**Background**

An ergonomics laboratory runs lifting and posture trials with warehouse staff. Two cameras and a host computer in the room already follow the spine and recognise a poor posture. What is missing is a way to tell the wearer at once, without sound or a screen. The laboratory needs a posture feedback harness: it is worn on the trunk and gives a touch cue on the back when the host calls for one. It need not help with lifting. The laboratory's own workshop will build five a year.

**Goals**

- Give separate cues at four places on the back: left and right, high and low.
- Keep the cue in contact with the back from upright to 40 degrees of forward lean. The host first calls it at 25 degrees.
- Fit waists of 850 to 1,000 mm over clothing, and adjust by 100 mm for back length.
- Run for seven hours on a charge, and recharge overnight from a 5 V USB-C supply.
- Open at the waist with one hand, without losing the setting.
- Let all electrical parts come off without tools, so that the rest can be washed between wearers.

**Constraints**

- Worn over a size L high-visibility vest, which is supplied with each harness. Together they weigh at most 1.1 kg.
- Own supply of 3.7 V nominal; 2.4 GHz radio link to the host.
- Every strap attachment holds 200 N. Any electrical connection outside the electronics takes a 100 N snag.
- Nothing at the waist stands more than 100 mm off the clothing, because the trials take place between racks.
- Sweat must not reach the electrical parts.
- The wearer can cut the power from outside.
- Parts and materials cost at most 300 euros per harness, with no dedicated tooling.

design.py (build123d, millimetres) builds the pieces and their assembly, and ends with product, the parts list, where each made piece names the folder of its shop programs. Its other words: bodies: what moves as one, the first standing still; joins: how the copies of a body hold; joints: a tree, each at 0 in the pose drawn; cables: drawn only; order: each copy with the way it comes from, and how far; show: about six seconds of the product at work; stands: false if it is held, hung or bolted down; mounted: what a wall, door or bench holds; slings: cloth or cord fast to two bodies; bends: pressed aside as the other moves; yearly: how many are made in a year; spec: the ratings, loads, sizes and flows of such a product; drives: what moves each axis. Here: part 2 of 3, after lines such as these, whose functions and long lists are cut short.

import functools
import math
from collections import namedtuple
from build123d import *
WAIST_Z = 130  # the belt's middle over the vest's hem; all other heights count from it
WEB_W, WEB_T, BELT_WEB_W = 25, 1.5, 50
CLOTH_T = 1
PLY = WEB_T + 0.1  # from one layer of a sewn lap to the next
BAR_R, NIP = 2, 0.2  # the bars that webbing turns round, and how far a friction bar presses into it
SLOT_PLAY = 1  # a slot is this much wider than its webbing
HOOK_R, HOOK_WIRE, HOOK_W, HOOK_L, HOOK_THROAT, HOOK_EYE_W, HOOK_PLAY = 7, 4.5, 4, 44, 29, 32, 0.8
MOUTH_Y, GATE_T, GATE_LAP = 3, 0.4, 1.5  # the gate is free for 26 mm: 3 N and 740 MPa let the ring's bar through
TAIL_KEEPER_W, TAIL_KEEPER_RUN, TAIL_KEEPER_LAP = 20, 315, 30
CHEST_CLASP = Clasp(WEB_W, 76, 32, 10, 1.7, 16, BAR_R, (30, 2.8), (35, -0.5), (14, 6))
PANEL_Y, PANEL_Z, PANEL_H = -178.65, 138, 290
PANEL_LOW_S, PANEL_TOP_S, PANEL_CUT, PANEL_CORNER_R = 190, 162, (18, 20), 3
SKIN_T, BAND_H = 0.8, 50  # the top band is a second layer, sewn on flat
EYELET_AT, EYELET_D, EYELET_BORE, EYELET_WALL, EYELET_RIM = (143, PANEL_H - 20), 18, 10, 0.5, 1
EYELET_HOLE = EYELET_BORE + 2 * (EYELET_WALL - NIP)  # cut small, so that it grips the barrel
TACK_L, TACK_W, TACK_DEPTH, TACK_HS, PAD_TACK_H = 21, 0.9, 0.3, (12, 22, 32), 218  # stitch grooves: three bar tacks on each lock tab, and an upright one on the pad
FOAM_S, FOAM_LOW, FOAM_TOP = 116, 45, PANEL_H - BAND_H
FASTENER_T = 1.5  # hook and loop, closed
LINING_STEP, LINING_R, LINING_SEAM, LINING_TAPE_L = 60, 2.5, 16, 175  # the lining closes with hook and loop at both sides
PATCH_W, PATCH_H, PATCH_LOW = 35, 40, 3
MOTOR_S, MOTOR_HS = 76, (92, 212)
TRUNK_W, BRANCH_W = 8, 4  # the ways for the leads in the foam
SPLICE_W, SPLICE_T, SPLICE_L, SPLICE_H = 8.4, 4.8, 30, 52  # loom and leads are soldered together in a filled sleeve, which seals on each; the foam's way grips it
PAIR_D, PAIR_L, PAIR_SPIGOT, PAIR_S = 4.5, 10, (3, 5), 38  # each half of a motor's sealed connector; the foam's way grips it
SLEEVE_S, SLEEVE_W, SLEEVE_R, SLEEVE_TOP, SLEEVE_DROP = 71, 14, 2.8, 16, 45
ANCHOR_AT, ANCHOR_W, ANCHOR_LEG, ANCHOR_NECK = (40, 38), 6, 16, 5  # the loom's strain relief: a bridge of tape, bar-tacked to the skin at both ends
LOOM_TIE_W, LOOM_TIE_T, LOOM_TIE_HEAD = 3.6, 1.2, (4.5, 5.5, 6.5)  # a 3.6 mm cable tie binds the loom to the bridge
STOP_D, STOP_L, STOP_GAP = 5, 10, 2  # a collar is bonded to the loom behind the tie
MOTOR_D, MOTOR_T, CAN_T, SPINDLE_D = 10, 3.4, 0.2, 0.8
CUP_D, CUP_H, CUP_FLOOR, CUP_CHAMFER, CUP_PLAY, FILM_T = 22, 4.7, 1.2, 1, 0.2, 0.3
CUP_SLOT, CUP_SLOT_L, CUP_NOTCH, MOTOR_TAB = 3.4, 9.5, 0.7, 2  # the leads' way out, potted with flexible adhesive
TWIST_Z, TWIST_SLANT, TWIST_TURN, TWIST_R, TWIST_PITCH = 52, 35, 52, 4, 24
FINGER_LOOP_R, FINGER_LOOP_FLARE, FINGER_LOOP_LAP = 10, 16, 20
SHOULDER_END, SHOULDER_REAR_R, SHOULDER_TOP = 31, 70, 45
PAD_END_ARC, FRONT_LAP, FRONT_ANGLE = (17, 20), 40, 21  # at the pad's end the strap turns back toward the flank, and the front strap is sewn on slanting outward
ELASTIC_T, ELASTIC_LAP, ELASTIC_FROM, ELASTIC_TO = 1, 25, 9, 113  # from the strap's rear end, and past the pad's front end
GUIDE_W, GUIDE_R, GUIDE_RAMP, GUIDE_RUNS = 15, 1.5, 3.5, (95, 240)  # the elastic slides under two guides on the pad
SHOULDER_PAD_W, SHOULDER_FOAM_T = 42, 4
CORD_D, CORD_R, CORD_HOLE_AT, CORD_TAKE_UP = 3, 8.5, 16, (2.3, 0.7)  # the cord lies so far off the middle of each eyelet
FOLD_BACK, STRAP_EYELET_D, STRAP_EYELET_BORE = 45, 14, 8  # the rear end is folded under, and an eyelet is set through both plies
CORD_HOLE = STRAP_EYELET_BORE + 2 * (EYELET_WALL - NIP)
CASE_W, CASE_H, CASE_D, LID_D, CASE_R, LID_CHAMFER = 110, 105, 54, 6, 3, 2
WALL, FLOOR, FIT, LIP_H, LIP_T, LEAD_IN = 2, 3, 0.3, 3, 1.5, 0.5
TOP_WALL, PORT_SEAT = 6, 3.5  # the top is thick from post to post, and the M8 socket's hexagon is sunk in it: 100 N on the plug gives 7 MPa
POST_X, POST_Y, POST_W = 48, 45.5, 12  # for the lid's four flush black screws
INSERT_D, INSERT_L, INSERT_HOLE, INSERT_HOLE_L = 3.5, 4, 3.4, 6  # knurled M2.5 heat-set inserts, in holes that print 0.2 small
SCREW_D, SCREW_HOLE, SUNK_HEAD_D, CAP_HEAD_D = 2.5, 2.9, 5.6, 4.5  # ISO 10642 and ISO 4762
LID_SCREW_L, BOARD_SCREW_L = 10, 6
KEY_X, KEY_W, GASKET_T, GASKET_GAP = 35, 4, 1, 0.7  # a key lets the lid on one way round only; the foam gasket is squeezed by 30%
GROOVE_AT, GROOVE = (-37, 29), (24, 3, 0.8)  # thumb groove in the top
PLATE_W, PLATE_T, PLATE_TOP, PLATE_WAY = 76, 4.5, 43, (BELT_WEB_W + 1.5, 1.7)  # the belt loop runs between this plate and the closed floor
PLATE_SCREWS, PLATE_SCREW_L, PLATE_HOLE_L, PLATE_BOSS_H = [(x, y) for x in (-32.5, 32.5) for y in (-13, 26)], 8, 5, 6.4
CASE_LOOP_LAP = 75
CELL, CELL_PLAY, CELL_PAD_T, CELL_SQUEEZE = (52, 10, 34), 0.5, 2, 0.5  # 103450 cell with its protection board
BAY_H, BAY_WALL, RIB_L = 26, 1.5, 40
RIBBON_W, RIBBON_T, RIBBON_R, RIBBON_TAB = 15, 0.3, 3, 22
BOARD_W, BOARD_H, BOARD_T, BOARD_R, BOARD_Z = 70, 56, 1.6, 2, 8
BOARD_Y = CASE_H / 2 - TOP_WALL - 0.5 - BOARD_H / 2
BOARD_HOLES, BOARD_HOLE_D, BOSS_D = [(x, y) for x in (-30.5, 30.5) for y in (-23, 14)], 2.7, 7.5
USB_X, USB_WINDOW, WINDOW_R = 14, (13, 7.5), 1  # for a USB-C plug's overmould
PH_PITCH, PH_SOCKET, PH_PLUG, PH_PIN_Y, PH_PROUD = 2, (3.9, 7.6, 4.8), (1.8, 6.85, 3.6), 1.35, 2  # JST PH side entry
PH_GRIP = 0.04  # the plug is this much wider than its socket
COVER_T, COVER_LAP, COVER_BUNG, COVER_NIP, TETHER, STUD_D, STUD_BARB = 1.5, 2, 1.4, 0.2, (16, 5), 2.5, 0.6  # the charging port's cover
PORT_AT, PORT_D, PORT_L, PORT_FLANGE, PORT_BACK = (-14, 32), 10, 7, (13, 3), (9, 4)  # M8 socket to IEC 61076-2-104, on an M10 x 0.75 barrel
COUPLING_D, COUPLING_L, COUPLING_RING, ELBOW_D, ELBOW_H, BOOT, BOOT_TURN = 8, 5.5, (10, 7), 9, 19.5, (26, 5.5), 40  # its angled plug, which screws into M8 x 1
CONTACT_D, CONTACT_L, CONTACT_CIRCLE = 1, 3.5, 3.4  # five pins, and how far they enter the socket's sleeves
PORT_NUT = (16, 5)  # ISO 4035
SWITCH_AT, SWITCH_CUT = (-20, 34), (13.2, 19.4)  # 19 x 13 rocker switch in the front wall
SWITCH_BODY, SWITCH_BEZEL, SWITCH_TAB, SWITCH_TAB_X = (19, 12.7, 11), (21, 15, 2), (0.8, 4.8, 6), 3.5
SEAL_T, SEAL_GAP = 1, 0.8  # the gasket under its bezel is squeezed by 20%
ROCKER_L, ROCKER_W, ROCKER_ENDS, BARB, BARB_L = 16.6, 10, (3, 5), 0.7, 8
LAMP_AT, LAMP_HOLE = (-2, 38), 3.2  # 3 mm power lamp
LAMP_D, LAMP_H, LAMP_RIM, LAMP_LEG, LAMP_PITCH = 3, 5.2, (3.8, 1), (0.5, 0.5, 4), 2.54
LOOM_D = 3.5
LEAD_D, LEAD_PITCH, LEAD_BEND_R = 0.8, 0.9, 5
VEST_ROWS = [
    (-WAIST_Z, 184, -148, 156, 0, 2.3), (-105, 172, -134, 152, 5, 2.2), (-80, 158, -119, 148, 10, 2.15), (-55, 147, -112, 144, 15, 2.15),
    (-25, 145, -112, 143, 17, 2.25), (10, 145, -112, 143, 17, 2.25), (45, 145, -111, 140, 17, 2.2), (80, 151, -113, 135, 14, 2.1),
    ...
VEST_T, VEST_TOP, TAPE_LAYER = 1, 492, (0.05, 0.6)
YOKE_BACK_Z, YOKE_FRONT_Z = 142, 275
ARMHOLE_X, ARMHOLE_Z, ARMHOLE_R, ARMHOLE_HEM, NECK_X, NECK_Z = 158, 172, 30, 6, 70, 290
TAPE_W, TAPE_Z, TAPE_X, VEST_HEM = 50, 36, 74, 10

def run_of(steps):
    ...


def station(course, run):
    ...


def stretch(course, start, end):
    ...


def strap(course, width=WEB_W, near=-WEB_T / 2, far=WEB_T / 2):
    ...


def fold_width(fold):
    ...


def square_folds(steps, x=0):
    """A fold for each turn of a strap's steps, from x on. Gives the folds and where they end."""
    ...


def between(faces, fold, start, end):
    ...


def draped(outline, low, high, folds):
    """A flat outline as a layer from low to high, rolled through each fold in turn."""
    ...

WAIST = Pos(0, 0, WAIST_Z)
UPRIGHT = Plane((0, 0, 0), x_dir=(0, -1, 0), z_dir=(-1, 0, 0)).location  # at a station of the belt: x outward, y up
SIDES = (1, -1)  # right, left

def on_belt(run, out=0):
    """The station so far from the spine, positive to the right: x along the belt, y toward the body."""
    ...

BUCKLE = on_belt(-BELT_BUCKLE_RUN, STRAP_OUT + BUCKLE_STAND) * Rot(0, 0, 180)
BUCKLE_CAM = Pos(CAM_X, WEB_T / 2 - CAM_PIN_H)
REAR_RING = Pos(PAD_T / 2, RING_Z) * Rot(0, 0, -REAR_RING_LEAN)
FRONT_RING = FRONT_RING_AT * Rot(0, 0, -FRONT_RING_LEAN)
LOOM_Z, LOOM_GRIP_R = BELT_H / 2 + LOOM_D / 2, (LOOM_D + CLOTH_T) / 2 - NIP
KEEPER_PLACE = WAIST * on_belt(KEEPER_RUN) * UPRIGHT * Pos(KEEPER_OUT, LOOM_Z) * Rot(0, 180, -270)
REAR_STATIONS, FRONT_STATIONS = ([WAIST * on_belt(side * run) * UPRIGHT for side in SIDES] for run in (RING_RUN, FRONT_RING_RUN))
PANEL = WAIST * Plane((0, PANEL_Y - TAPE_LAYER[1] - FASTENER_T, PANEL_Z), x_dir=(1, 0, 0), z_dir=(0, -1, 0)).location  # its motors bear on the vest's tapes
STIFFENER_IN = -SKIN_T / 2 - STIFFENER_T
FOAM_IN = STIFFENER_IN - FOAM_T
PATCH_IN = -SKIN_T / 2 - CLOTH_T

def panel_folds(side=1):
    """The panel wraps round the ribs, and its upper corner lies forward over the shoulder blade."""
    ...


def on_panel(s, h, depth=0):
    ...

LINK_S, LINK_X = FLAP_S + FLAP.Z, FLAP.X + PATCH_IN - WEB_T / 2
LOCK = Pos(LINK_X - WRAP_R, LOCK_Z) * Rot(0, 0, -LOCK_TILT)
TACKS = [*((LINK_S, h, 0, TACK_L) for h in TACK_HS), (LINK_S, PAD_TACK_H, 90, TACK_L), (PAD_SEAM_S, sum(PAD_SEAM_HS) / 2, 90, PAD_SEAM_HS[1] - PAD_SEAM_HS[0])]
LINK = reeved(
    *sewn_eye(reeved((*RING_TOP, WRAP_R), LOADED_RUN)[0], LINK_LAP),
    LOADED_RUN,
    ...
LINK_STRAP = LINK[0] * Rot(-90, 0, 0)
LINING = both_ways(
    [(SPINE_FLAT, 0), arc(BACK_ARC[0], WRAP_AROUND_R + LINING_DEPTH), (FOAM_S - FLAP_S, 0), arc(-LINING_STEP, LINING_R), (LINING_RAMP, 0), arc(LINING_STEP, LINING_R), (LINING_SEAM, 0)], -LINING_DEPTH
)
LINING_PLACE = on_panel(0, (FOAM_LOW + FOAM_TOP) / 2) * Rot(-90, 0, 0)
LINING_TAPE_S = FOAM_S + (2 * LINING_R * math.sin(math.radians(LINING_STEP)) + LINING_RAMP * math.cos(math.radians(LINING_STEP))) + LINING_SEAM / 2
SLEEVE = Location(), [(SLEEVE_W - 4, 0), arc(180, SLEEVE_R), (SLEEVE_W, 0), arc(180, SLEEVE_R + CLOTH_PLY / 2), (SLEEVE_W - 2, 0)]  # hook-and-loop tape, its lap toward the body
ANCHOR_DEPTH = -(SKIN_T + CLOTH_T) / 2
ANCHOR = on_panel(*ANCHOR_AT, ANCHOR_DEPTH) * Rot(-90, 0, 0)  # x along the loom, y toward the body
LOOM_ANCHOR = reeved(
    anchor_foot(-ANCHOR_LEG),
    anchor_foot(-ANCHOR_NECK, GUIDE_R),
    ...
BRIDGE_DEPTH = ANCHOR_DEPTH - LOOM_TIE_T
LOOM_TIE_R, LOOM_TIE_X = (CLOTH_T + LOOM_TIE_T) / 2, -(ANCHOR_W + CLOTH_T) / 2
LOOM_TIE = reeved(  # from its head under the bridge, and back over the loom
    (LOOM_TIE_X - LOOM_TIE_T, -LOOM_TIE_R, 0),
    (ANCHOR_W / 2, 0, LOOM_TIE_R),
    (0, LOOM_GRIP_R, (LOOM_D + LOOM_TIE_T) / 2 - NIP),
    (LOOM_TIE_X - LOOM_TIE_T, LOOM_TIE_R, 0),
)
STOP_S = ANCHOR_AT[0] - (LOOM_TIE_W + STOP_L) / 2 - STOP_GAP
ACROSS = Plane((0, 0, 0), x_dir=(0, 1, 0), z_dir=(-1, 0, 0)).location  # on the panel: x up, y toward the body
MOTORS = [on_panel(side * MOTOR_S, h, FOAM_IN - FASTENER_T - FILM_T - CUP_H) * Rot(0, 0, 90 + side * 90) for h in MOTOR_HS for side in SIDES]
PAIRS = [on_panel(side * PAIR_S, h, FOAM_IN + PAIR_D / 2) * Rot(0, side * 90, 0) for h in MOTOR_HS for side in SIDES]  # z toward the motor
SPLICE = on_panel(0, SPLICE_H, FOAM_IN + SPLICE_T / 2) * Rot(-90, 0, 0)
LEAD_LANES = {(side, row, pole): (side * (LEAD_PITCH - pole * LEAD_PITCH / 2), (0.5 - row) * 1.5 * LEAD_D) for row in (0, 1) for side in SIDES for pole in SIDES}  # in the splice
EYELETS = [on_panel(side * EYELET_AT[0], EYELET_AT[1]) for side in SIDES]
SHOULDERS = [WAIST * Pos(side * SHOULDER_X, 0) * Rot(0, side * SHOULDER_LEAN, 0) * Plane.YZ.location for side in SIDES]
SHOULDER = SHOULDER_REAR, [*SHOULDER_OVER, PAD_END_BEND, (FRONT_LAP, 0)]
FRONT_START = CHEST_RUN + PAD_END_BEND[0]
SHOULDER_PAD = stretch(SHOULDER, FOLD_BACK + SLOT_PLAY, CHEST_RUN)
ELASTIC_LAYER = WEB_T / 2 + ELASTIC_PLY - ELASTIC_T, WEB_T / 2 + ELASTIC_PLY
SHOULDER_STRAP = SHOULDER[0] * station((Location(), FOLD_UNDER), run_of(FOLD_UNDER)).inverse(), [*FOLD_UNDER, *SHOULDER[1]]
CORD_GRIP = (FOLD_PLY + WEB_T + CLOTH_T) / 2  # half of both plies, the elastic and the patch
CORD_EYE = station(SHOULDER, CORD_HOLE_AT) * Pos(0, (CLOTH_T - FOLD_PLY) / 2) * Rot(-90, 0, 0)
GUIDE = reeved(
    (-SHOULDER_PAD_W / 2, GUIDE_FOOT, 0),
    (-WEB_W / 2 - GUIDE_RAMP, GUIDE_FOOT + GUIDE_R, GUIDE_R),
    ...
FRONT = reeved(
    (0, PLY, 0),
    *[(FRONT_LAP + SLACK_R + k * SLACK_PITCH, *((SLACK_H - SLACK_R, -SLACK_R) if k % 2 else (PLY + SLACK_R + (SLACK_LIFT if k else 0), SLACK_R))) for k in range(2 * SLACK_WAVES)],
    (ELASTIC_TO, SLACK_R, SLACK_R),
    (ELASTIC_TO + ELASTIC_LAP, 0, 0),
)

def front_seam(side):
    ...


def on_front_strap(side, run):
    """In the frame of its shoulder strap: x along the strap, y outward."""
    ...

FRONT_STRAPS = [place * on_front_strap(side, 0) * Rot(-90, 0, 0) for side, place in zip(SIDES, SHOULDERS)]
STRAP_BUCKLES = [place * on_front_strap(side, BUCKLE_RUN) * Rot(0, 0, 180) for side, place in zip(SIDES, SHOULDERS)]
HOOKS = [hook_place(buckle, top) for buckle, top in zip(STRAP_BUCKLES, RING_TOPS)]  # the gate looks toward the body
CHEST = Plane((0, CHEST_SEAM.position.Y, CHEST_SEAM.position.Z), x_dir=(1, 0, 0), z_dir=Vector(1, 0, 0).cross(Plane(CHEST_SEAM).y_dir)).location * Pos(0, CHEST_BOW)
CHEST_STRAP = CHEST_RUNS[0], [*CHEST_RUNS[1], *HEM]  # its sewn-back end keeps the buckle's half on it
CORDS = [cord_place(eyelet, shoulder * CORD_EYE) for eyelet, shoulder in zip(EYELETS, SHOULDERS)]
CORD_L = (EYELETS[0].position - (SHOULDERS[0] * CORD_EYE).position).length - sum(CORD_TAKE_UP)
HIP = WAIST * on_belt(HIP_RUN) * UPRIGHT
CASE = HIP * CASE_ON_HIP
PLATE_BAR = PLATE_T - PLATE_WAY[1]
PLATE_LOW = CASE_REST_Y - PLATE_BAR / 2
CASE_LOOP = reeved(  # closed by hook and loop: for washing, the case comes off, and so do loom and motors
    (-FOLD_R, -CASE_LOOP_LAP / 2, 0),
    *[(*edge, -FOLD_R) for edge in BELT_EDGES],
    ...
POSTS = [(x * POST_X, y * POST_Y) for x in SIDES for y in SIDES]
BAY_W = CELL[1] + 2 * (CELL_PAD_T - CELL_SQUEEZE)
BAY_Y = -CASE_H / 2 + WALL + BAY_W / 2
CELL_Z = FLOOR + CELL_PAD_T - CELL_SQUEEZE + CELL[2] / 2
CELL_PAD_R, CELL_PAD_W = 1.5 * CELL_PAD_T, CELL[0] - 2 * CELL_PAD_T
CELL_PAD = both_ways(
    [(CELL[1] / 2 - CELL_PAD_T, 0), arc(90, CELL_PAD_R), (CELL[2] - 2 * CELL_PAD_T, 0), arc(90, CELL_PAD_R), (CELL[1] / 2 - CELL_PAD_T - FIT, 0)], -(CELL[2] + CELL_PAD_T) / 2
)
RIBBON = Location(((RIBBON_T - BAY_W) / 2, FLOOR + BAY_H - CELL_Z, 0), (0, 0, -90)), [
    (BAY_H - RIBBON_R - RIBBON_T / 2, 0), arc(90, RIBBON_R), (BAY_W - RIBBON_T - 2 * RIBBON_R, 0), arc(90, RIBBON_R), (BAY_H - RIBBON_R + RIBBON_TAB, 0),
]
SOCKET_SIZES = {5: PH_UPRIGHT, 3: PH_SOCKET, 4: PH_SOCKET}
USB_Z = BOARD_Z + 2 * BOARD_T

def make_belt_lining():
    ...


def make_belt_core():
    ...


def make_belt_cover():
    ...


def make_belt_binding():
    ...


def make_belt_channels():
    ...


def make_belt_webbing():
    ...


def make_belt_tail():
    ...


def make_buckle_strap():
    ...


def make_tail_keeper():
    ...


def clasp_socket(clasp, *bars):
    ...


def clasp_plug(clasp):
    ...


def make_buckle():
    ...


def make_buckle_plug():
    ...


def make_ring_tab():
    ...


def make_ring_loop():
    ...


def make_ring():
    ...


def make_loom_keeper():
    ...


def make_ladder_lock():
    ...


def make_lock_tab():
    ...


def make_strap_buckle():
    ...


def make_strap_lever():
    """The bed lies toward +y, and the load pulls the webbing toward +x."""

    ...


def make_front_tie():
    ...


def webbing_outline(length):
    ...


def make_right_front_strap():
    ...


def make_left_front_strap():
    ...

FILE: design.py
def make_right_elastic():
    """As worn, at 65% stretch."""
    with BuildPart() as elastic:
        add(strap(stretch(SHOULDER, ELASTIC_FROM, FRONT_START), WEB_W, *ELASTIC_LAYER))
        lap = [on_front_strap(1, run_of(FRONT[1]) - back) for back in (ELASTIC_LAP, 0)]
        drift = (front_seam(1).inverse() * lap[0]).position.Z
        ends = station(SHOULDER, FRONT_START), front_seam(1) * Pos(FRONT_LAP, 0, drift * FRONT_LAP / ELASTIC_TO), *lap
        with BuildSketch(*[Plane(end * Pos(0, -sum(ELASTIC_LAYER) / 2) * Rot(0, 90, 0)) for end in ends]):
            Rectangle(WEB_W, ELASTIC_T)
        loft(ruled=True)
        with Locations(CORD_EYE):
            Cylinder(CORD_HOLE / 2, 4 * WEB_T, mode=Mode.SUBTRACT)
    return elastic.part


def make_left_elastic():
    with BuildPart() as elastic:
        mirror(make_right_elastic(), about=Plane.XY)
    return elastic.part


def make_strap_guide():
    return strap(GUIDE, GUIDE_W, -CLOTH_T / 2, CLOTH_T / 2)


def link_folds():
    """The turns round ring and lock, three slanted folds that twist the tail, and the finger loop. Gives the folds and the cut length."""
    folds, x = square_folds(LINK[1])
    folds += [(x + k * TWIST_PITCH, 0, slant * TWIST_SLANT, turn * TWIST_TURN, TWIST_R) for k, (slant, turn) in enumerate(((1, 0.5), (-1, -1), (1, 0.5)))]
    x += 2.5 * TWIST_PITCH + FINGER_LOOP_LAP
    flare = math.radians(FINGER_LOOP_FLARE)
    leg = (FINGER_LOOP_R * math.cos(flare) - PLY / 2 - TWIST_R * (1 - math.cos(flare))) / math.sin(flare)
    for turn, radius, straight in ((-FINGER_LOOP_FLARE, TWIST_R, leg), (180 + 2 * FINGER_LOOP_FLARE, FINGER_LOOP_R, leg), (-FINGER_LOOP_FLARE, TWIST_R, FINGER_LOOP_LAP)):
        folds.append((x, 0, 0, turn, radius))
        x += fold_width(folds[-1]) + straight
    return folds, x


def make_link_strap():
    folds, length = link_folds()
    return draped(webbing_outline(length), -WEB_T / 2, WEB_T / 2, folds)


def make_shoulder_strap():
    with BuildPart() as webbing:
        add(strap(SHOULDER_STRAP))
        with Locations(CORD_EYE):
            Cylinder(CORD_HOLE / 2, 4 * WEB_T, mode=Mode.SUBTRACT)
    return webbing.part


def make_strap_patch():
    with BuildPart() as patch:
        with BuildSketch():
            RectangleRounded(2 * (SHOULDER_END - CORD_HOLE_AT), WEB_W, BAR_R)
            Circle(CORD_HOLE / 2, mode=Mode.SUBTRACT)
        extrude(amount=CLOTH_T)
    return patch.part


def make_strap_eyelet():
    return set_eyelet(STRAP_EYELET_BORE, STRAP_EYELET_D, CORD_GRIP)


def make_chest_strap():
    return strap(CHEST_STRAP)


def make_chest_socket():
    return clasp_socket(CHEST_CLASP, CHEST_CLASP.wrap, CHEST_CLASP.nose)


def make_chest_plug():
    return clasp_plug(CHEST_CLASP)


SHOULDER_LAYERS = [ELASTIC_LAYER[1] + t for t in (0, CLOTH_T, CLOTH_T + SHOULDER_FOAM_T, 2 * CLOTH_T + SHOULDER_FOAM_T)]


def make_shoulder_cover():
    return strap(SHOULDER_PAD, SHOULDER_PAD_W, *SHOULDER_LAYERS[0:2])


def make_shoulder_foam():
    return strap(SHOULDER_PAD, SHOULDER_PAD_W, *SHOULDER_LAYERS[1:3])


def make_shoulder_lining():
    return strap(SHOULDER_PAD, SHOULDER_PAD_W, *SHOULDER_LAYERS[2:4])


def make_cord():
    with BuildPart() as cord:
        with BuildSketch(mode=Mode.PRIVATE) as path:
            SlotOverall(CORD_L, 2 * CORD_R)
        with BuildSketch(Plane.YZ):
            with Locations((CORD_R, 0)):
                Circle(CORD_D / 2)
        sweep(path=path.sketch.wire())
    return cord.part


BOWL_Y = HOOK_R - BAR_R - HOOK_PLAY


def make_hook():
    """A snap hook: its bowl lies round the ring's bar at the origin, and the tie strap turns round the bar of its eye."""
    neck = HOOK_L - 4 * BAR_R - 1
    with BuildPart() as hook:
        with BuildSketch(Plane.ZY) as eye:
            with Locations((0, (neck + HOOK_L) / 2)):
                RectangleRounded(HOOK_EYE_W, HOOK_L - neck + 2 * BAR_R, BAR_R)
                Rectangle(WEB_W + SLOT_PLAY, HOOK_L - neck + 2 * BAR_R, mode=Mode.SUBTRACT)
            with Locations((0, neck)):
                Rectangle(WEB_W + SLOT_PLAY, 2 * BAR_R)
        extrude(amount=BAR_R, both=True)
        with Locations((0, HOOK_L, 0)):
            Cylinder(BAR_R, WEB_W + SLOT_PLAY + 2)
        with BuildSketch():
            for radius, top, mode in ((HOOK_R + HOOK_WIRE, neck, Mode.ADD), (HOOK_R, HOOK_THROAT, Mode.SUBTRACT)):
                with BuildLine():
                    cup = CenterArc((0, BOWL_Y), radius, 160, 220)
                    Polyline(cup @ 1, (BAR_R, top), (-BAR_R, top), cup @ 0)
                make_face(mode=mode)
            with Locations((0, MOUTH_Y)):
                Rectangle(2 * HOOK_R, HOOK_THROAT - MOUTH_Y, align=Align.MIN, mode=Mode.SUBTRACT)
        extrude(amount=HOOK_W / 2, both=True)
    return hook.part


def make_hook_gate():
    """A long leaf spring, staked into the hook's head. Its tip laps behind the nose and presses on it."""
    tip = MOUTH_Y - GATE_LAP
    nose = math.sqrt(HOOK_R**2 - (BOWL_Y - tip) ** 2) + NIP
    with BuildPart() as gate:
        with BuildSketch():
            Polygon((nose - GATE_T, tip), (nose, tip), (BAR_R + GATE_T, HOOK_THROAT), (BAR_R, HOOK_THROAT), align=None)
        extrude(amount=HOOK_W / 2, both=True)
    return gate.part


# ---- Back panel

def skin_outline(low=0):
    """The right half of the skin, from that height up."""
    with BuildSketch() as outline:
        Polygon((0, 0), (PANEL_LOW_S, 0), (PANEL_TOP_S, PANEL_H - PANEL_CUT[1]), (PANEL_TOP_S - PANEL_CUT[0], PANEL_H), (0, PANEL_H), align=None)
        fillet([v for v in outline.vertices() if v.X > 0], PANEL_CORNER_R)
        with Locations(EYELET_AT):
            Circle(EYELET_HOLE / 2, mode=Mode.SUBTRACT)
        with Locations((0, low)):
            Rectangle(PANEL_LOW_S, PANEL_H, align=Align.MIN, mode=Mode.INTERSECT)
    return outline.sketch


def stiffener_outline():
    with BuildSketch() as outline:
        with Locations((0, FOAM_LOW)):
            Rectangle(FOAM_S, FOAM_TOP - FOAM_LOW, align=Align.MIN)
        fillet([v for v in outline.vertices() if v.X > 0], PANEL_CORNER_R)
    return outline.sketch


def foam_outline():
    with BuildSketch() as outline:
        add(stiffener_outline())
        with Locations((0, FOAM_LOW)):
            Rectangle(TRUNK_W / 2, MOTOR_HS[1] + BRANCH_W / 2 - FOAM_LOW, align=Align.MIN, mode=Mode.SUBTRACT)
        for h in MOTOR_HS:
            with Locations((0, h)):
                Rectangle(MOTOR_S - MOTOR_D / 2, BRANCH_W, align=(Align.MIN, Align.CENTER), mode=Mode.SUBTRACT)
    return outline.sketch


def panel_layer(outline, low, high, folds):
    with BuildPart() as layer:
        add(draped(outline, low, high, panel_folds()[:folds]))
        mirror(about=Plane.YZ)
    return layer.part


def make_panel_skin():
    with BuildPart() as skin:
        add(panel_layer(skin_outline(), -SKIN_T / 2, SKIN_T / 2, 2))
        for s, h, turn, length in TACKS:
            with BuildSketch(*[Plane(PANEL.inverse() * on_panel(side * s, h, SKIN_T / 2) * Rot(0, 0, turn)) for side in SIDES]):
                Rectangle(length, TACK_W)
        extrude(amount=TACK_DEPTH, both=True, mode=Mode.SUBTRACT)
    return skin.part


def make_top_band():
    return panel_layer(skin_outline(PANEL_H - BAND_H), SKIN_T / 2, SKIN_T / 2 + CLOTH_T, 2)


def make_stiffener():
    return panel_layer(stiffener_outline(), STIFFENER_IN, -SKIN_T / 2, 1)


def make_panel_foam():
    return panel_layer(foam_outline(), FOAM_IN, STIFFENER_IN, 1)


def make_panel_lining():
    with BuildPart() as lining:
        add(strap(LINING, FOAM_TOP - FOAM_LOW, -CLOTH_T / 2, CLOTH_T / 2))
        with Locations(*[LINING_PLACE.inverse() * place for place in MOTORS]):
            Cylinder(CUP_D / 2 + CUP_PLAY, 4 * CUP_H, mode=Mode.SUBTRACT)
    return lining.part


def make_lining_fastener():
    with BuildPart() as fastener:
        Box(LINING_SEAM, LINING_TAPE_L, FASTENER_T)
    return fastener.part


def make_corner_patch():
    corner = panel_folds()[1]
    with BuildPart() as patch:
        for face in between(skin_outline().faces(), corner, fold_width(corner), PANEL_H):
            extrude(Pos(-EYELET_AT[0], -EYELET_AT[1]) * face, amount=CLOTH_T / 2, both=True)
    return patch.part


def make_anchor_patch():
    with BuildPart() as patch:
        with BuildSketch():
            RectangleRounded(PATCH_W, PATCH_H, BAR_R)
        extrude(amount=CLOTH_T)
    return patch.part


def set_eyelet(bore, outside, grip):
    """As set, with grip of cloth to each side of its middle."""
    with BuildPart() as eyelet:
        with BuildSketch(Plane.XZ) as section:
            with Locations((bore / 2, 0)):
                Rectangle((outside - bore) / 2, 2 * (grip + EYELET_RIM), align=(Align.MIN, Align.CENTER))
            fillet(section.vertices(), 0.9 * EYELET_RIM)
            with Locations((bore / 2 + EYELET_WALL, 0)):
                Rectangle(outside, 2 * grip, align=(Align.MIN, Align.CENTER), mode=Mode.SUBTRACT)
        revolve(axis=Axis.Z)
    return eyelet.part


def make_eyelet():
    """It goes through band, skin and patch."""
    return set_eyelet(EYELET_BORE, EYELET_D, SKIN_T / 2 + CLOTH_T)


def make_loom_anchor():
    return strap(LOOM_ANCHOR, ANCHOR_W, -CLOTH_T / 2, CLOTH_T / 2)


def make_loom_tie():
    """As drawn tight and trimmed. Its head lies flat on the skin beside the loom, clear of the wearer."""
    with BuildPart() as tie:
        add(strap(LOOM_TIE, LOOM_TIE_W, -LOOM_TIE_T / 2, LOOM_TIE_T / 2))
        with Locations((LOOM_TIE_X, -LOOM_TIE_R - LOOM_TIE_T / 2)):
            Box(*LOOM_TIE_HEAD, align=(Align.MAX, Align.MIN, Align.CENTER))
    return tie.part


def make_loom_stop():
    with BuildPart() as collar:
        with BuildSketch():
            Circle(STOP_D / 2)
            Circle(LOOM_D / 2, mode=Mode.SUBTRACT)
        extrude(amount=STOP_L / 2, both=True)
    return collar.part


def make_loom_sleeve():
    return strap(SLEEVE, SLEEVE_TOP + SLEEVE_DROP, -CLOTH_T / 2, CLOTH_T / 2)


def make_splice():
    """As shrunk and filled: closed round the loom's jacket at one end, and round each lead at the other."""
    with BuildPart() as splice:
        with BuildSketch():
            SlotOverall(SPLICE_W, SPLICE_T)
        extrude(amount=SPLICE_L)
        with BuildSketch():
            Circle(LOOM_D / 2)
        extrude(amount=SPLICE_L / 2, mode=Mode.SUBTRACT)
        with BuildSketch(Plane.XY.offset(SPLICE_L)):
            with Locations(*LEAD_LANES.values()):
                Circle(LEAD_D / 2)
        extrude(amount=-SPLICE_L / 2, mode=Mode.SUBTRACT)
    return splice.part


def make_motor_socket():
    with BuildPart() as socket:
        with BuildSketch():
            Circle(PAIR_D / 2)
        extrude(amount=-PAIR_L)
        with BuildSketch():
            Circle(PAIR_SPIGOT[0] / 2)
            with Locations((PAIR_SPIGOT[0] / 2, 0)):  # a flat keys it
                Rectangle(2 * FIT, PAIR_D, mode=Mode.SUBTRACT)
        extrude(amount=-PAIR_SPIGOT[1] - FIT, mode=Mode.SUBTRACT)
    return socket.part


def make_motor_plug():
    with BuildPart() as plug:
        with BuildSketch():
            Circle((PAIR_SPIGOT[0] + PH_GRIP) / 2)
            with Locations((PAIR_SPIGOT[0] / 2, 0)):
                Rectangle(2 * FIT, PAIR_D, mode=Mode.SUBTRACT)
        extrude(amount=-PAIR_SPIGOT[1])
        with BuildSketch():
            Circle(PAIR_D / 2)
        extrude(amount=PAIR_L)
    return plug.part


def make_motor_cup():
    """Its floor, at z = 0, bears on the wearer."""
    with BuildPart() as cup:
        with BuildSketch():
            Circle(CUP_D / 2)
        extrude(amount=CUP_H)
        chamfer(cup.edges().group_by(Axis.Z)[0], CUP_CHAMFER)
        with BuildSketch(Plane.XY.offset(CUP_FLOOR)):
            Circle(MOTOR_D / 2 + CUP_PLAY)
            Rectangle(CUP_SLOT_L, CUP_SLOT, align=(Align.MIN, Align.CENTER))
        extrude(amount=CUP_H, mode=Mode.SUBTRACT)
        with BuildSketch(Plane.XY.offset(CUP_H - CUP_NOTCH)):
            Rectangle(CUP_D, CUP_SLOT, align=(Align.MIN, Align.CENTER))
        extrude(amount=CUP_NOTCH, mode=Mode.SUBTRACT)
        with Locations((0, 0, CUP_H - FIT)):  # lead-in
            Cone(MOTOR_D / 2 + CUP_PLAY - FIT, MOTOR_D / 2 + CUP_PLAY + FIT, 2 * FIT, mode=Mode.SUBTRACT)
    return cup.part


def cup_disc(thickness):
    with BuildPart() as disc:
        with BuildSketch():
            Circle(CUP_D / 2)
            with Locations((MOTOR_D / 2 + MOTOR_TAB, 0)):  # the leads go through into the foam
                Rectangle(CUP_D, CUP_SLOT, align=(Align.MIN, Align.CENTER), mode=Mode.SUBTRACT)
        extrude(amount=thickness)
    return disc.part


def make_cup_film():
    return cup_disc(FILM_T)


def make_cup_fastener():
    return cup_disc(FASTENER_T)


def make_motor_can():
    with BuildPart() as can:
        with BuildSketch(Plane.XZ):
            Rectangle(MOTOR_D / 2, MOTOR_T, align=Align.MIN)
            with Locations((SPINDLE_D / 2, CAN_T)):
                Rectangle((MOTOR_D - SPINDLE_D) / 2 - CAN_T, MOTOR_T - 2 * CAN_T, align=Align.MIN, mode=Mode.SUBTRACT)
        revolve(axis=Axis.Z)
        with Locations((MOTOR_D / 2 - CAN_T, 0, MOTOR_T / 2)):  # the tab for both leads
            Box(MOTOR_TAB, CUP_SLOT - 2 * CUP_PLAY, MOTOR_T / 2, align=(Align.MIN, Align.CENTER, Align.MIN))
    return can.part


def make_motor_rotor():
    reach, height = MOTOR_D / 2 - 2 * CAN_T, MOTOR_T - 3 * CAN_T
    with BuildPart() as rotor:
        with BuildSketch(Plane.XY.offset(1.5 * CAN_T)):
            Circle(reach)
            Rectangle(reach, 2 * reach, align=(Align.MIN, Align.CENTER), mode=Mode.INTERSECT)
            Circle(1.5 * SPINDLE_D)
            Circle(SPINDLE_D / 2 + 0.02, mode=Mode.SUBTRACT)
        extrude(amount=height)
    return rotor.part


# ---- Case and electronics

def make_case_loop():
    return strap(CASE_LOOP, BELT_WEB_W)


def make_loop_fastener():
    with BuildPart() as fastener:
        Box(FASTENER_T, CASE_LOOP_LAP, BELT_WEB_W)
    return fastener.part


def make_loop_plate():
    """z = 0 lies against the case."""
    with BuildPart() as plate:
        with BuildSketch():
            with Locations((0, (PLATE_TOP + PLATE_LOW) / 2)):
                RectangleRounded(PLATE_W, PLATE_TOP - PLATE_LOW, CASE_R)
        extrude(amount=-PLATE_T)
        Box(PLATE_WAY[0], 2 * CASE_H, 2 * PLATE_WAY[1], mode=Mode.SUBTRACT)
        chamfer([*plate.edges().group_by(Axis.Z)[0], *plate.edges().filter_by(Axis.X).group_by(Axis.Z)[1]], PLATE_BAR / 3)
        with Locations(*[Pos(x, y, -PLATE_T) * Rot(180, 0, 0) for x, y in PLATE_SCREWS]):
            CounterSinkHole(SCREW_HOLE / 2, SUNK_HEAD_D / 2, PLATE_T, 90)
    return plate.part

def make_case():
    with BuildPart() as case:
        with BuildSketch():
            RectangleRounded(CASE_W, CASE_H, CASE_R)
        extrude(amount=CASE_D)
        chamfer(case.edges().group_by(Axis.Z)[0], LEAD_IN)
        with BuildSketch(Plane.XY.offset(FLOOR)):
            RectangleRounded(CASE_W - 2 * WALL, CASE_H - 2 * WALL, CASE_R - WALL)
        extrude(amount=CASE_D, mode=Mode.SUBTRACT)
        chamfer(case.faces().sort_by(Axis.Z)[-1].inner_wires()[0].edges(), LEAD_IN)
        # The top is thick below the lid's lip: it takes a knock on the loom's plug
        with BuildSketch(Plane.XY.offset(FLOOR)):
            with Locations((0, CASE_H / 2 - WALL)):
                Rectangle(2 * POST_X, TOP_WALL - WALL, align=(Align.CENTER, Align.MAX))
        extrude(amount=CASE_D - FLOOR - LIP_H - WALL)
        # Blind holes for the loop plate, so that the floor stays closed
        with BuildSketch(Plane.XY.offset(FLOOR)):
            with Locations(*PLATE_SCREWS):
                Circle(BOSS_D / 2)
        extrude(amount=PLATE_BOSS_H - FLOOR)
        with BuildSketch():
            with Locations(*PLATE_SCREWS):
                Circle(INSERT_HOLE / 2)
        extrude(amount=PLATE_HOLE_L, mode=Mode.SUBTRACT)
        # Bay for the cell
        with BuildSketch(Plane.XY.offset(FLOOR)):
            with Locations((0, BAY_Y)):
                Rectangle(CELL[0] + 2 * (CELL_PLAY + BAY_WALL), BAY_W + 2 * BAY_WALL)
                Rectangle(CELL[0] + 2 * CELL_PLAY, BAY_W, mode=Mode.SUBTRACT)
        extrude(amount=BAY_H)
        # Bosses for the board; a post in each corner and a key for the lid
        with BuildSketch(Plane.XY.offset(FLOOR)):
            with Locations(*[(x, y + BOARD_Y) for x, y in BOARD_HOLES]):
                Circle(BOSS_D / 2)
        extrude(amount=BOARD_Z - FLOOR)
        with BuildSketch(Plane.XY.offset(FLOOR)):
            with Locations(*POSTS):
                RectangleRounded(POST_W, POST_W, CASE_R)
            with Locations((KEY_X, -CASE_H / 2 + WALL)):
                Rectangle(KEY_W, 2 * (LIP_T + FIT))
        extrude(amount=CASE_D - FLOOR)
        with Locations(*[(x, y + BOARD_Y, BOARD_Z) for x, y in BOARD_HOLES], *[(x, y, CASE_D) for x, y in POSTS]):
            Hole(INSERT_HOLE / 2, INSERT_HOLE_L)
        # Openings: loom socket, charging port and its cover's stud in the top, switch and lamp in the front
        top = Plane.XZ.offset(-CASE_H / 2)
        with BuildSketch(top):
            with Locations(PORT_AT):
                Circle(PORT_D / 2 + FIT / 2)
            with Locations((USB_X, USB_Z)):
                RectangleRounded(*USB_WINDOW, WINDOW_R)
            with Locations((USB_X, USB_Z + TETHER[0])):
                Circle(STUD_D / 2)
        extrude(amount=TOP_WALL, mode=Mode.SUBTRACT)
        with BuildSketch(top.offset(PORT_SEAT)):  # the pocket that keeps the socket from turning
            with Locations(PORT_AT):
                RegularPolygon((PORT_FLANGE[0] + FIT) / 2, 6, major_radius=False)
        extrude(amount=TOP_WALL - PORT_SEAT, mode=Mode.SUBTRACT)
        with BuildSketch(top.offset(WALL)):  # room for the stud's barb
            with Locations((USB_X, USB_Z + TETHER[0])):
                Circle(STUD_D)
        extrude(amount=TOP_WALL - WALL, mode=Mode.SUBTRACT)
        with BuildSketch(top):
            with Locations(GROOVE_AT):
                SlotOverall(*GROOVE[:2], rotation=90)
        extrude(amount=GROOVE[2], mode=Mode.SUBTRACT)
        with BuildSketch(Plane.YZ.offset(CASE_W / 2)):
            with Locations(SWITCH_AT):
                RectangleRounded(*SWITCH_CUT, WINDOW_R)
            with Locations(LAMP_AT):
                Circle(LAMP_HOLE / 2)
        extrude(amount=-WALL, mode=Mode.SUBTRACT)
    return case.part


def make_lid():
    """z = 0 is the case's rim."""
    with BuildPart() as lid:
        with BuildSketch(Plane.XY.offset(GASKET_GAP)):
            RectangleRounded(CASE_W, CASE_H, CASE_R)
        extrude(amount=LID_D - GASKET_GAP)
        chamfer(lid.edges().group_by(Axis.Z)[-1], LID_CHAMFER)
        lip = (CASE_W - 2 * (WALL + FIT), CASE_H - 2 * (WALL + FIT))
        with BuildSketch(Plane.XY.offset(GASKET_GAP)):
            RectangleRounded(*lip, CASE_R - WALL)
        extrude(amount=-LIP_H - GASKET_GAP)
        chamfer(lid.edges().group_by(Axis.Z)[0], LEAD_IN)
        with BuildSketch(Plane.XY.offset(LID_D - WALL)):
            RectangleRounded(lip[0] - 2 * LIP_T, lip[1] - 2 * LIP_T, CASE_R - WALL)
        extrude(amount=-LID_D - LIP_H, mode=Mode.SUBTRACT)
        # A rib holds the cell down
        with BuildSketch(Plane.XY.offset(LID_D - WALL)):
            with Locations((0, BAY_Y)):
                Rectangle(RIB_L, 2 * WALL)
        extrude(amount=2 * CELL_Z - FLOOR - CASE_D - LID_D + WALL)
        # The lip stops at the posts and at the key, and a solid pad bears on each post
        with BuildSketch():
            with Locations(*POSTS):
                Rectangle(POST_W + 2 * FIT, POST_W + 2 * FIT)
            with Locations((KEY_X, -CASE_H / 2 + WALL)):
                Rectangle(KEY_W + 2 * FIT, 4 * LIP_T)
        extrude(amount=-LIP_H, mode=Mode.SUBTRACT)
        with BuildSketch():
            with Locations(*POSTS):
                RectangleRounded(POST_W, POST_W, CASE_R)
            RectangleRounded(*lip, CASE_R - WALL, mode=Mode.INTERSECT)
        extrude(amount=LID_D - WALL)
        with Locations(*[(x, y, LID_D) for x, y in POSTS]):
            CounterSinkHole(SCREW_HOLE / 2, SUNK_HEAD_D / 2, LID_D, 90)
    return lid.part


def make_lid_gasket():
    with BuildPart() as gasket:
        with BuildSketch():
            RectangleRounded(CASE_W, CASE_H, CASE_R)
            RectangleRounded(CASE_W - 2 * WALL, CASE_H - 2 * WALL, CASE_R - WALL, mode=Mode.SUBTRACT)
        extrude(amount=GASKET_T)
    return gasket.part


def make_port_cover():
    """A flap with a bung that fills the charging port's window, on a tether with a barbed stud."""
    with BuildPart() as cover:
        with BuildSketch():
            RectangleRounded(*(size + 2 * COVER_LAP for size in USB_WINDOW), WINDOW_R + COVER_LAP)
            SlotCenterPoint((0, -TETHER[0] / 2), (0, -TETHER[0]), TETHER[1])
        extrude(amount=COVER_T)
        with BuildSketch():
            RectangleRounded(*(size + 2 * COVER_NIP for size in USB_WINDOW), WINDOW_R + COVER_NIP)
        extrude(amount=-COVER_BUNG)
        with Locations((0, -TETHER[0], -WALL)):
            Cylinder(STUD_D / 2, WALL, align=(Align.CENTER, Align.CENTER, Align.MIN))
            Cone(STUD_D / 2 - STUD_BARB, STUD_D / 2 + STUD_BARB, STUD_D, align=(Align.CENTER, Align.CENTER, Align.MAX))
    return cover.part


def make_port_socket():
    """z = 0 is the outside of the wall; the flange seals against the floor of its pocket."""
    with BuildPart() as socket:
        with BuildSketch(Plane.XY.offset(-PORT_SEAT)):
            Circle(PORT_D / 2)
        extrude(amount=PORT_SEAT + PORT_L)
        with BuildSketch(Plane.XY.offset(-PORT_SEAT)):
            RegularPolygon(PORT_FLANGE[0] / 2, 6, major_radius=False)
        extrude(amount=-PORT_FLANGE[1])
        with BuildSketch(Plane.XY.offset(-PORT_SEAT - PORT_FLANGE[1])):
            Circle(PORT_BACK[0] / 2)
        extrude(amount=-PORT_BACK[1])
        with Locations((0, 0, PORT_L)):
            Hole(COUPLING_D / 2, PORT_L)
        with PolarLocations(CONTACT_CIRCLE / 2, 5, 90 + BOOT_TURN):
            Hole((CONTACT_D - PH_GRIP) / 2, CONTACT_L + LEAD_IN)
    return socket.part


def make_port_nut():
    across, height = PORT_NUT
    with BuildPart() as nut:
        with BuildSketch():
            RegularPolygon(across / 2, 6, major_radius=False)
        extrude(amount=height)
        with BuildSketch(Plane.XZ):
            Polygon((PORT_D / 2, 0), (across / 2, 0), (across / 2 + height / 1.6, height / 2), (across / 2, height), (PORT_D / 2, height), align=None)
        revolve(axis=Axis.Z, mode=Mode.INTERSECT)
    return nut.part


def make_port_plug():
    """Moulded onto the loom's jacket, with a boot along x."""
    with BuildPart() as plug:
        with BuildSketch(Plane.XZ) as section:
            with Locations((0, PORT_L - COUPLING_L)):
                Rectangle(COUPLING_D / 2, COUPLING_L, align=Align.MIN)
            with Locations((0, PORT_L)):
                Rectangle(COUPLING_RING[0] / 2, COUPLING_RING[1], align=Align.MIN)
                Rectangle(ELBOW_D / 2, ELBOW_H + ELBOW_D / 2 - PORT_L, align=Align.MIN)
            fillet(section.vertices().group_by(Axis.Y)[-1].sort_by(Axis.X)[-1], BAR_R)
        revolve(axis=Axis.Z)
        with Locations(Pos(0, 0, ELBOW_H) * Rot(0, 90, 0)):
            Cone(ELBOW_D / 2 - LEAD_IN, BOOT[1] / 2, BOOT[0], align=(Align.CENTER, Align.CENTER, Align.MIN))
        with BuildSketch(Plane.XY.offset(-CONTACT_L)):
            with PolarLocations(CONTACT_CIRCLE / 2, 5):
                Circle(CONTACT_D / 2)
        extrude(amount=CONTACT_L + PORT_L)
    return plug.part


def make_cell():
    with BuildPart() as cell:
        with BuildSketch():
            RectangleRounded(CELL[1], CELL[2], CELL_PAD_T)
        extrude(amount=CELL[0] / 2, both=True)
    return cell.part


def make_cell_pad():
    return strap(CELL_PAD, CELL_PAD_W, -CELL_PAD_T / 2, CELL_PAD_T / 2)


def make_cell_ribbon():
    return strap(RIBBON, RIBBON_W, -RIBBON_T / 2, RIBBON_T / 2)


def pin_xs(poles):
    return [PH_PITCH * (k - (poles - 1) / 2) for k in range(poles)]


def make_board():
    with BuildPart() as board:
        with BuildSketch():
            RectangleRounded(BOARD_W, BOARD_H, BOARD_R)
            with Locations(*BOARD_HOLES):
                Circle(BOARD_HOLE_D / 2, mode=Mode.SUBTRACT)
        extrude(amount=BOARD_T)
    return board.part


def socket(poles):
    """Its mouth looks toward -y."""
    span, size = PH_PITCH * (poles - 1), SOCKET_SIZES[poles]
    with BuildPart() as header:
        with Locations((0, PH_PIN_Y, 0)):
            Box(span + size[0], *size[1:], align=(Align.CENTER, Align.MAX, Align.MIN))
        with Locations((0, PH_PIN_Y - size[1], size[2] / 2)):
            Box(span + PH_PLUG[0], PH_PLUG[1] - PH_PROUD, PH_PLUG[2], align=(Align.CENTER, Align.MIN, Align.CENTER), mode=Mode.SUBTRACT)
            Box(PH_PITCH, PH_PLUG[1] - PH_PROUD, size[2], align=(Align.CENTER, Align.MIN, Align.MIN), mode=Mode.SUBTRACT)  # keyway
    return header.part


def plug(poles):
    span, size = PH_PITCH * (poles - 1), SOCKET_SIZES[poles]
    with BuildPart() as housing:
        with Locations((0, PH_PIN_Y - size[1] - PH_PROUD, size[2] / 2)):
            Box(span + PH_PLUG[0] + PH_GRIP, *PH_PLUG[1:], align=(Align.CENTER, Align.MIN, Align.CENTER))
            Box(span + size[0], PH_PROUD / 2, PH_PLUG[2], align=(Align.CENTER, Align.MIN, Align.CENTER))  # grip
            Box(PH_PITCH, PH_PLUG[1], size[2] / 2, align=(Align.CENTER, Align.MIN, Align.MIN))  # key
    return housing.part


def make_loom_socket():
    return socket(5)


def make_loom_plug():
    return plug(5)


def make_cell_socket():
    return socket(3)


def make_cell_plug():
    return plug(3)


def make_switch_socket():
    return socket(4)


def make_switch_plug():
    return plug(4)


def make_switch():
    top = (Align.CENTER, Align.CENTER, Align.MAX)
    with BuildPart() as switch:
        Box(*SWITCH_BODY, align=top)
        fillet(switch.edges().filter_by(Axis.Z), WINDOW_R)
        with Locations((0, 0, SWITCH_BEZEL[2])):
            Box(*SWITCH_BEZEL, align=top)
        with BuildSketch(Plane.XZ):  # the rocker, and the barbs that snap behind the wall
            end, flank = ROCKER_L / 2, SWITCH_BODY[0] / 2
            Polygon((-end, SWITCH_BEZEL[2]), (end, SWITCH_BEZEL[2]), (end, ROCKER_ENDS[1]), (-end, ROCKER_ENDS[0]), align=None)
            for side in SIDES:
                Polygon(*[(side * x, z) for x, z in ((flank, -WALL - SEAL_GAP), (flank + BARB, -WALL - SEAL_GAP), (flank, -BARB_L))][::-side], align=None)
        extrude(amount=ROCKER_W / 2, both=True)
        with Locations(*[(side * SWITCH_TAB_X, 0, -SWITCH_BODY[2]) for side in SIDES]):
            Box(*SWITCH_TAB, align=top)
    return switch.part


def make_switch_gasket():
    with BuildPart() as gasket:
        with BuildSketch():
            Rectangle(*SWITCH_BEZEL[:2])
            RectangleRounded(*SWITCH_BODY[:2], WINDOW_R, mode=Mode.SUBTRACT)
        extrude(amount=-SEAL_T)
    return gasket.part


def make_lamp():
    with BuildPart() as lamp:
        with BuildSketch(Plane.XZ) as section:
            Rectangle(LAMP_RIM[0] / 2, LAMP_RIM[1], align=Align.MIN)
            Rectangle(LAMP_D / 2, LAMP_H, align=Align.MIN)
            fillet(section.vertices().group_by(Axis.Y)[-1].sort_by(Axis.X)[-1], LAMP_D / 2 - 0.1)
        revolve(axis=Axis.Z)
        with Locations(*[(side * LAMP_PITCH / 2, 0, -LAMP_LEG[2] / 2) for side in SIDES]):
            Box(*LAMP_LEG)
    return lamp.part


def make_insert():
    with BuildPart() as insert:
        with BuildSketch():
            Circle(INSERT_D / 2)
            Circle(SCREW_D / 2, mode=Mode.SUBTRACT)
        extrude(amount=-INSERT_L)
    return insert.part


def sunk_screw(length):
    with BuildPart() as screw:
        with BuildSketch(Plane.XZ):
            Polygon((0, -length), (SCREW_D / 2, -length), (SCREW_D / 2, (SCREW_D - SUNK_HEAD_D) / 2), (SUNK_HEAD_D / 2, 0), (0, 0), align=None)
        revolve(axis=Axis.Z)
        with BuildSketch():
            RegularPolygon(0.75, 6, major_radius=False)
        extrude(amount=-1.1, mode=Mode.SUBTRACT)
    return screw.part


def make_lid_screw():
    return sunk_screw(LID_SCREW_L)


def make_plate_screw():
    return sunk_screw(PLATE_SCREW_L)


def make_board_screw():
    with BuildPart() as screw:
        with BuildSketch(Plane.XZ):
            Polygon((0, -BOARD_SCREW_L), (SCREW_D / 2, -BOARD_SCREW_L), (SCREW_D / 2, 0), (CAP_HEAD_D / 2, 0), (CAP_HEAD_D / 2, SCREW_D), (0, SCREW_D), align=None)
        revolve(axis=Axis.Z)
        with BuildSketch(Plane.XY.offset(SCREW_D)):
            RegularPolygon(1, 6, major_radius=False)
        extrude(amount=-1.4, mode=Mode.SUBTRACT)
    return screw.part


# ---- Vest

@functools.cache
def trunk(grow):
    """The vest's outer face, moved out by grow."""
    sections = []
    for k, (z, *sizes, widest, fullness) in enumerate(VEST_ROWS):
        below, above = VEST_ROWS[max(k - 1, 0)], VEST_ROWS[min(k + 1, len(VEST_ROWS) - 1)]
        half, back, front = (size + grow * math.copysign(1, size) * math.hypot(1, (above[i] - below[i]) / (above[0] - below[0])) for i, size in enumerate(sizes, 1))
        points = []
        for angle in range(0, 360, 15):
            x, y = math.cos(math.radians(angle)), math.sin(math.radians(angle))
            reach = (abs(x) ** fullness + abs(y) ** fullness) ** (-1 / fullness)
            points.append((half * x * reach, widest + abs((front if y > 0 else back) - widest) * y * reach, z))
        sections.append(Wire([Edge.make_spline(points, periodic=True, parameters=list(range(len(points) + 1)))]))
    return Solid.make_loft(sections)


def vest_layer(near, far, low, high, yoke=None, width=None):
    """A layer round the trunk from low to high, less armholes and neck. yoke: whether the part above the yoke seams is kept or cut away; width: of an upright tape on the right."""
    with BuildPart() as layer:
        with BuildSketch(Plane.XZ):
            with Locations((TAPE_X + width / 2 if width else 0, low)):
                Rectangle(width or 4 * ARMHOLE_X, high - low, align=(Align.CENTER, Align.MIN))
            with Locations(*[(side * (ARMHOLE_X + 2 * ARMHOLE_R), ARMHOLE_Z) for side in SIDES]):
                RectangleRounded(4 * ARMHOLE_R, VEST_TOP, ARMHOLE_R, align=(Align.CENTER, Align.MIN), mode=Mode.SUBTRACT)
        extrude(amount=VEST_TOP, both=True)
        with BuildSketch(Plane.XZ):
            Polygon((0, NECK_Z), (NECK_X, VEST_TOP + 2), (-NECK_X, VEST_TOP + 2), align=None)
        extrude(amount=-VEST_TOP, mode=Mode.SUBTRACT)
        if yoke:
            add(yoke_room(), mode=yoke)
        add(trunk(far), mode=Mode.INTERSECT)
        add(trunk(near), mode=Mode.SUBTRACT)
    return layer.part


def yoke_room():
    """All that lies above the yoke's seams, which run from armhole to armhole across back and chest."""
    edge, top = ARMHOLE_X + 2, 2 * VEST_TOP
    with BuildPart() as room:
        with BuildSketch(Plane.XZ):
            Polygon((TAPE_X + TAPE_W + 2, YOKE_BACK_Z), (edge, ARMHOLE_Z + ARMHOLE_R + 5), (edge, top), (0, top), (0, YOKE_BACK_Z), align=None)
            mirror(about=Plane.YZ)
        extrude(amount=top)
        with Locations((0, 0, YOKE_FRONT_Z)):
            Box(2 * edge, top, top - YOKE_FRONT_Z, align=(Align.CENTER, Align.MIN, Align.MIN))
    return room.part


def make_vest_yoke():
    return vest_layer(-VEST_T, 0, TAPE_Z + TAPE_W, VEST_TOP, Mode.INTERSECT)


def make_vest_waist():
    return vest_layer(-VEST_T, 0, TAPE_Z + TAPE_W, NECK_Z - 10, Mode.SUBTRACT)


def make_vest_skirt():
    return vest_layer(-VEST_T, 0, 1 - WAIST_Z, TAPE_Z + TAPE_W)


def make_waist_tape():
    return vest_layer(*TAPE_LAYER, TAPE_Z, TAPE_Z + TAPE_W - 1)


def make_right_tape():
    return vest_layer(*TAPE_LAYER, TAPE_Z + TAPE_W, VEST_TOP, Mode.INTERSECT, TAPE_W)


def make_left_tape():
    with BuildPart() as tape:
        mirror(make_right_tape(), about=Plane.YZ)
    return tape.part


def make_right_tape_foot():
    """The upright tape runs on down the back, from the yoke to the waist tape."""
    with BuildPart() as tape:
        with BuildSketch(Plane.XZ):
            with Locations((TAPE_X, TAPE_Z + TAPE_W - 1)):
                Rectangle(TAPE_W, YOKE_BACK_Z - TAPE_Z - TAPE_W + 1, align=Align.MIN)
        extrude(amount=VEST_TOP)
        add(trunk(TAPE_LAYER[1]), mode=Mode.INTERSECT)
        add(trunk(TAPE_LAYER[0]), mode=Mode.SUBTRACT)
    return tape.part


def make_left_tape_foot():
    with BuildPart() as tape:
        mirror(make_right_tape_foot(), about=Plane.YZ)
    return tape.part


def make_right_armhole():
    """The binding round an armhole."""
    with BuildPart() as binding:
        with BuildSketch(Plane.XZ):
            for grow, mode in ((ARMHOLE_HEM, Mode.ADD), (0, Mode.SUBTRACT)):
                with Locations((ARMHOLE_X - grow, ARMHOLE_Z - grow)):
                    RectangleRounded(4 * ARMHOLE_R + grow, VEST_TOP + grow, ARMHOLE_R + grow, align=Align.MIN, mode=mode)
            with Locations((ARMHOLE_X + 2 * ARMHOLE_R, 0)):
                Rectangle(ARMHOLE_X, 2 * VEST_TOP, align=Align.MIN, mode=Mode.SUBTRACT)
        extrude(amount=VEST_TOP, both=True)
        add(trunk(TAPE_LAYER[1]), mode=Mode.INTERSECT)
        add(trunk(TAPE_LAYER[0]), mode=Mode.SUBTRACT)
    return binding.part


def make_left_armhole():
    with BuildPart() as binding:
        mirror(make_right_armhole(), about=Plane.YZ)
    return binding.part


def make_vest_binding():
    return vest_layer(*TAPE_LAYER, 0.01 - WAIST_Z, VEST_HEM - WAIST_Z)


if __name__ == "__main__":
    ring, ring_tab, ring_loop, lock, hook, cord = make_ring(), make_ring_tab(), make_ring_loop(), make_ladder_lock(), make_hook(), make_cord()
    strap_buckle, strap_lever, strap_eyelet, chest_strap = make_strap_buckle(), make_strap_lever(), make_strap_eyelet(), make_chest_strap()
    lock_tab, front_tie, link_strap, shoulder_strap, strap_patch = make_lock_tab(), make_front_tie(), make_link_strap(), make_shoulder_strap(), make_strap_patch()
    shoulder_cover, shoulder_foam, shoulder_lining = make_shoulder_cover(), make_shoulder_foam(), make_shoulder_lining()
    corner_patch, anchor_patch, eyelet, gate = make_corner_patch(), make_anchor_patch(), make_eyelet(), make_hook_gate()
    cup, film, can, rotor = make_motor_cup(), make_cup_film(), make_motor_can(), make_motor_rotor()
    lining_fastener, cup_fastener, motor_socket, motor_plug, guide = make_lining_fastener(), make_cup_fastener(), make_motor_socket(), make_motor_plug(), make_strap_guide()
    insert, lid_screw, board_screw, plate_screw = make_insert(), make_lid_screw(), make_board_screw(), make_plate_screw()
    in_bay = CASE * Pos(0, BAY_Y, CELL_Z) * Plane.YZ.location
    assembly = Compound(children=[
        WAIST * make_vest_yoke(),  # Vest yoke-1
        WAIST * make_vest_waist(),  # Vest waist-1
        WAIST * make_vest_skirt(),  # Vest skirt-1
        WAIST * make_waist_tape(),  # Waist tape-1
        WAIST * make_right_tape(),  # Right tape-1
        WAIST * make_left_tape(),  # Left tape-1
        WAIST * make_right_tape_foot(),  # Right tape foot-1
        WAIST * make_left_tape_foot(),  # Left tape foot-1
        WAIST * make_right_armhole(),  # Right armhole-1
        WAIST * make_left_armhole(),  # Left armhole-1
        WAIST * make_vest_binding(),  # Vest binding-1
        WAIST * make_belt_lining(),  # Belt lining-1
        WAIST * make_belt_core(),  # Belt core-1
        WAIST * make_belt_cover(),  # Belt cover-1
        WAIST * make_belt_binding(),  # Belt binding-1
        WAIST * make_belt_channels(),  # Belt channels-1
        WAIST * make_belt_webbing(),  # Belt webbing-1
        WAIST * make_belt_tail(),  # Belt tail-1
        WAIST * Rot(0, 180, 0) * make_buckle_strap(),  # Buckle strap-1
        WAIST * on_belt(TAIL_KEEPER_RUN) * UPRIGHT * make_tail_keeper(),  # Tail keeper-1
        WAIST * BUCKLE * make_buckle(),  # Buckle-1
        WAIST * BUCKLE * make_buckle_plug(),  # Buckle plug-1
        *[place * ring_tab for place in REAR_STATIONS],  # Ring tab
        *[place * ring_loop for place in FRONT_STATIONS],  # Ring loop
        *[place * REAR_RING * ring for place in REAR_STATIONS],  # Ring
        *[place * FRONT_RING * ring for place in FRONT_STATIONS],  # Ring
        KEEPER_PLACE * make_loom_keeper(),  # Loom keeper-1
        *[place * lock_tab for place in REAR_STATIONS],  # Lock tab
        *[place * LOCK * lock for place in REAR_STATIONS],  # Ladder lock
        *[place * LINK_STRAP * link_strap for place in REAR_STATIONS],  # Link strap
        PANEL * make_panel_skin(),  # Panel skin-1
        PANEL * make_top_band(),  # Top band-1
        PANEL * make_stiffener(),  # Stiffener-1
        PANEL * make_panel_foam(),  # Panel foam-1
        LINING_PLACE * make_panel_lining(),  # Panel lining-1
        *[on_panel(side * LINING_TAPE_S, FOAM_LOW + LINING_TAPE_L / 2, -(SKIN_T + FASTENER_T) / 2) * lining_fastener for side in SIDES],  # Lining fastener
        *[place * Pos(0, 0, -(SKIN_T + CLOTH_T) / 2) * Rot(0, 90 - side * 90, 0) * corner_patch for side, place in zip(SIDES, EYELETS)],  # Corner patch
        *[on_panel(side * LINK_S, PATCH_LOW + PATCH_H / 2, PATCH_IN) * anchor_patch for side in SIDES],  # Anchor patch
        *[place * eyelet for place in EYELETS],  # Eyelet
        on_panel(SLEEVE_S - SLEEVE_W / 2 + 4, (SLEEVE_TOP - SLEEVE_DROP) / 2, ANCHOR_DEPTH - 2 * SLEEVE_R) * Rot(90, 0, 0) * make_loom_sleeve(),  # Loom sleeve-1
        ANCHOR * make_loom_anchor(),  # Loom anchor-1
        on_panel(*ANCHOR_AT, BRIDGE_DEPTH) * ACROSS * make_loom_tie(),  # Loom tie-1
        on_panel(STOP_S, ANCHOR_AT[1], BRIDGE_DEPTH - LOOM_GRIP_R) * ACROSS * make_loom_stop(),  # Loom stop-1
        SPLICE * make_splice(),  # Splice-1
        *[place * motor_socket for place in PAIRS],  # Motor socket
        *[place * motor_plug for place in PAIRS],  # Motor plug
        *[place * cup for place in MOTORS],  # Motor cup
        *[place * Pos(0, 0, CUP_FLOOR) * can for place in MOTORS],  # Motor can
        *[place * Pos(0, 0, CUP_FLOOR) * rotor for place in MOTORS],  # Motor rotor
        *[place * Pos(0, 0, CUP_H) * film for place in MOTORS],  # Cup film
        *[place * Pos(0, 0, CUP_H + FILM_T) * cup_fastener for place in MOTORS],  # Cup fastener
        *[place * cord for place in CORDS],  # Cord
        *[place * shoulder_strap for place in SHOULDERS],  # Shoulder strap
        *[place * CORD_EYE * Pos(0, 0, CORD_GRIP - CLOTH_T) * strap_patch for place in SHOULDERS],  # Strap patch
        *[place * CORD_EYE * strap_eyelet for place in SHOULDERS],  # Strap eyelet
        *[place * shoulder_cover for place in SHOULDERS],  # Shoulder cover
        *[place * shoulder_foam for place in SHOULDERS],  # Shoulder foam
        *[place * shoulder_lining for place in SHOULDERS],  # Shoulder lining
        *[place * station(SHOULDER, run) * Rot(0, 90, 0) * guide for place in SHOULDERS for run in GUIDE_RUNS],  # Strap guide
        SHOULDERS[0] * make_right_elastic(),  # Right elastic-1
        SHOULDERS[1] * make_left_elastic(),  # Left elastic-1
        FRONT_STRAPS[0] * make_right_front_strap(),  # Right front strap-1
        FRONT_STRAPS[1] * make_left_front_strap(),  # Left front strap-1
        *[place * strap_buckle for place in STRAP_BUCKLES],  # Strap buckle
        *[place * BUCKLE_CAM * strap_lever for place in STRAP_BUCKLES],  # Strap lever
        *[place * Pos(0, HOOK_L) * front_tie for place in HOOKS],  # Front tie
        *[place * hook for place in HOOKS],  # Hook
        *[place * gate for place in HOOKS],  # Hook gate
        *[CHEST * Rot(0, 90 - side * 90, 0) * chest_strap for side in SIDES],  # Chest strap
        CHEST * make_chest_socket(),  # Chest socket-1
        CHEST * make_chest_plug(),  # Chest plug-1
        HIP * make_case_loop(),  # Case loop-1
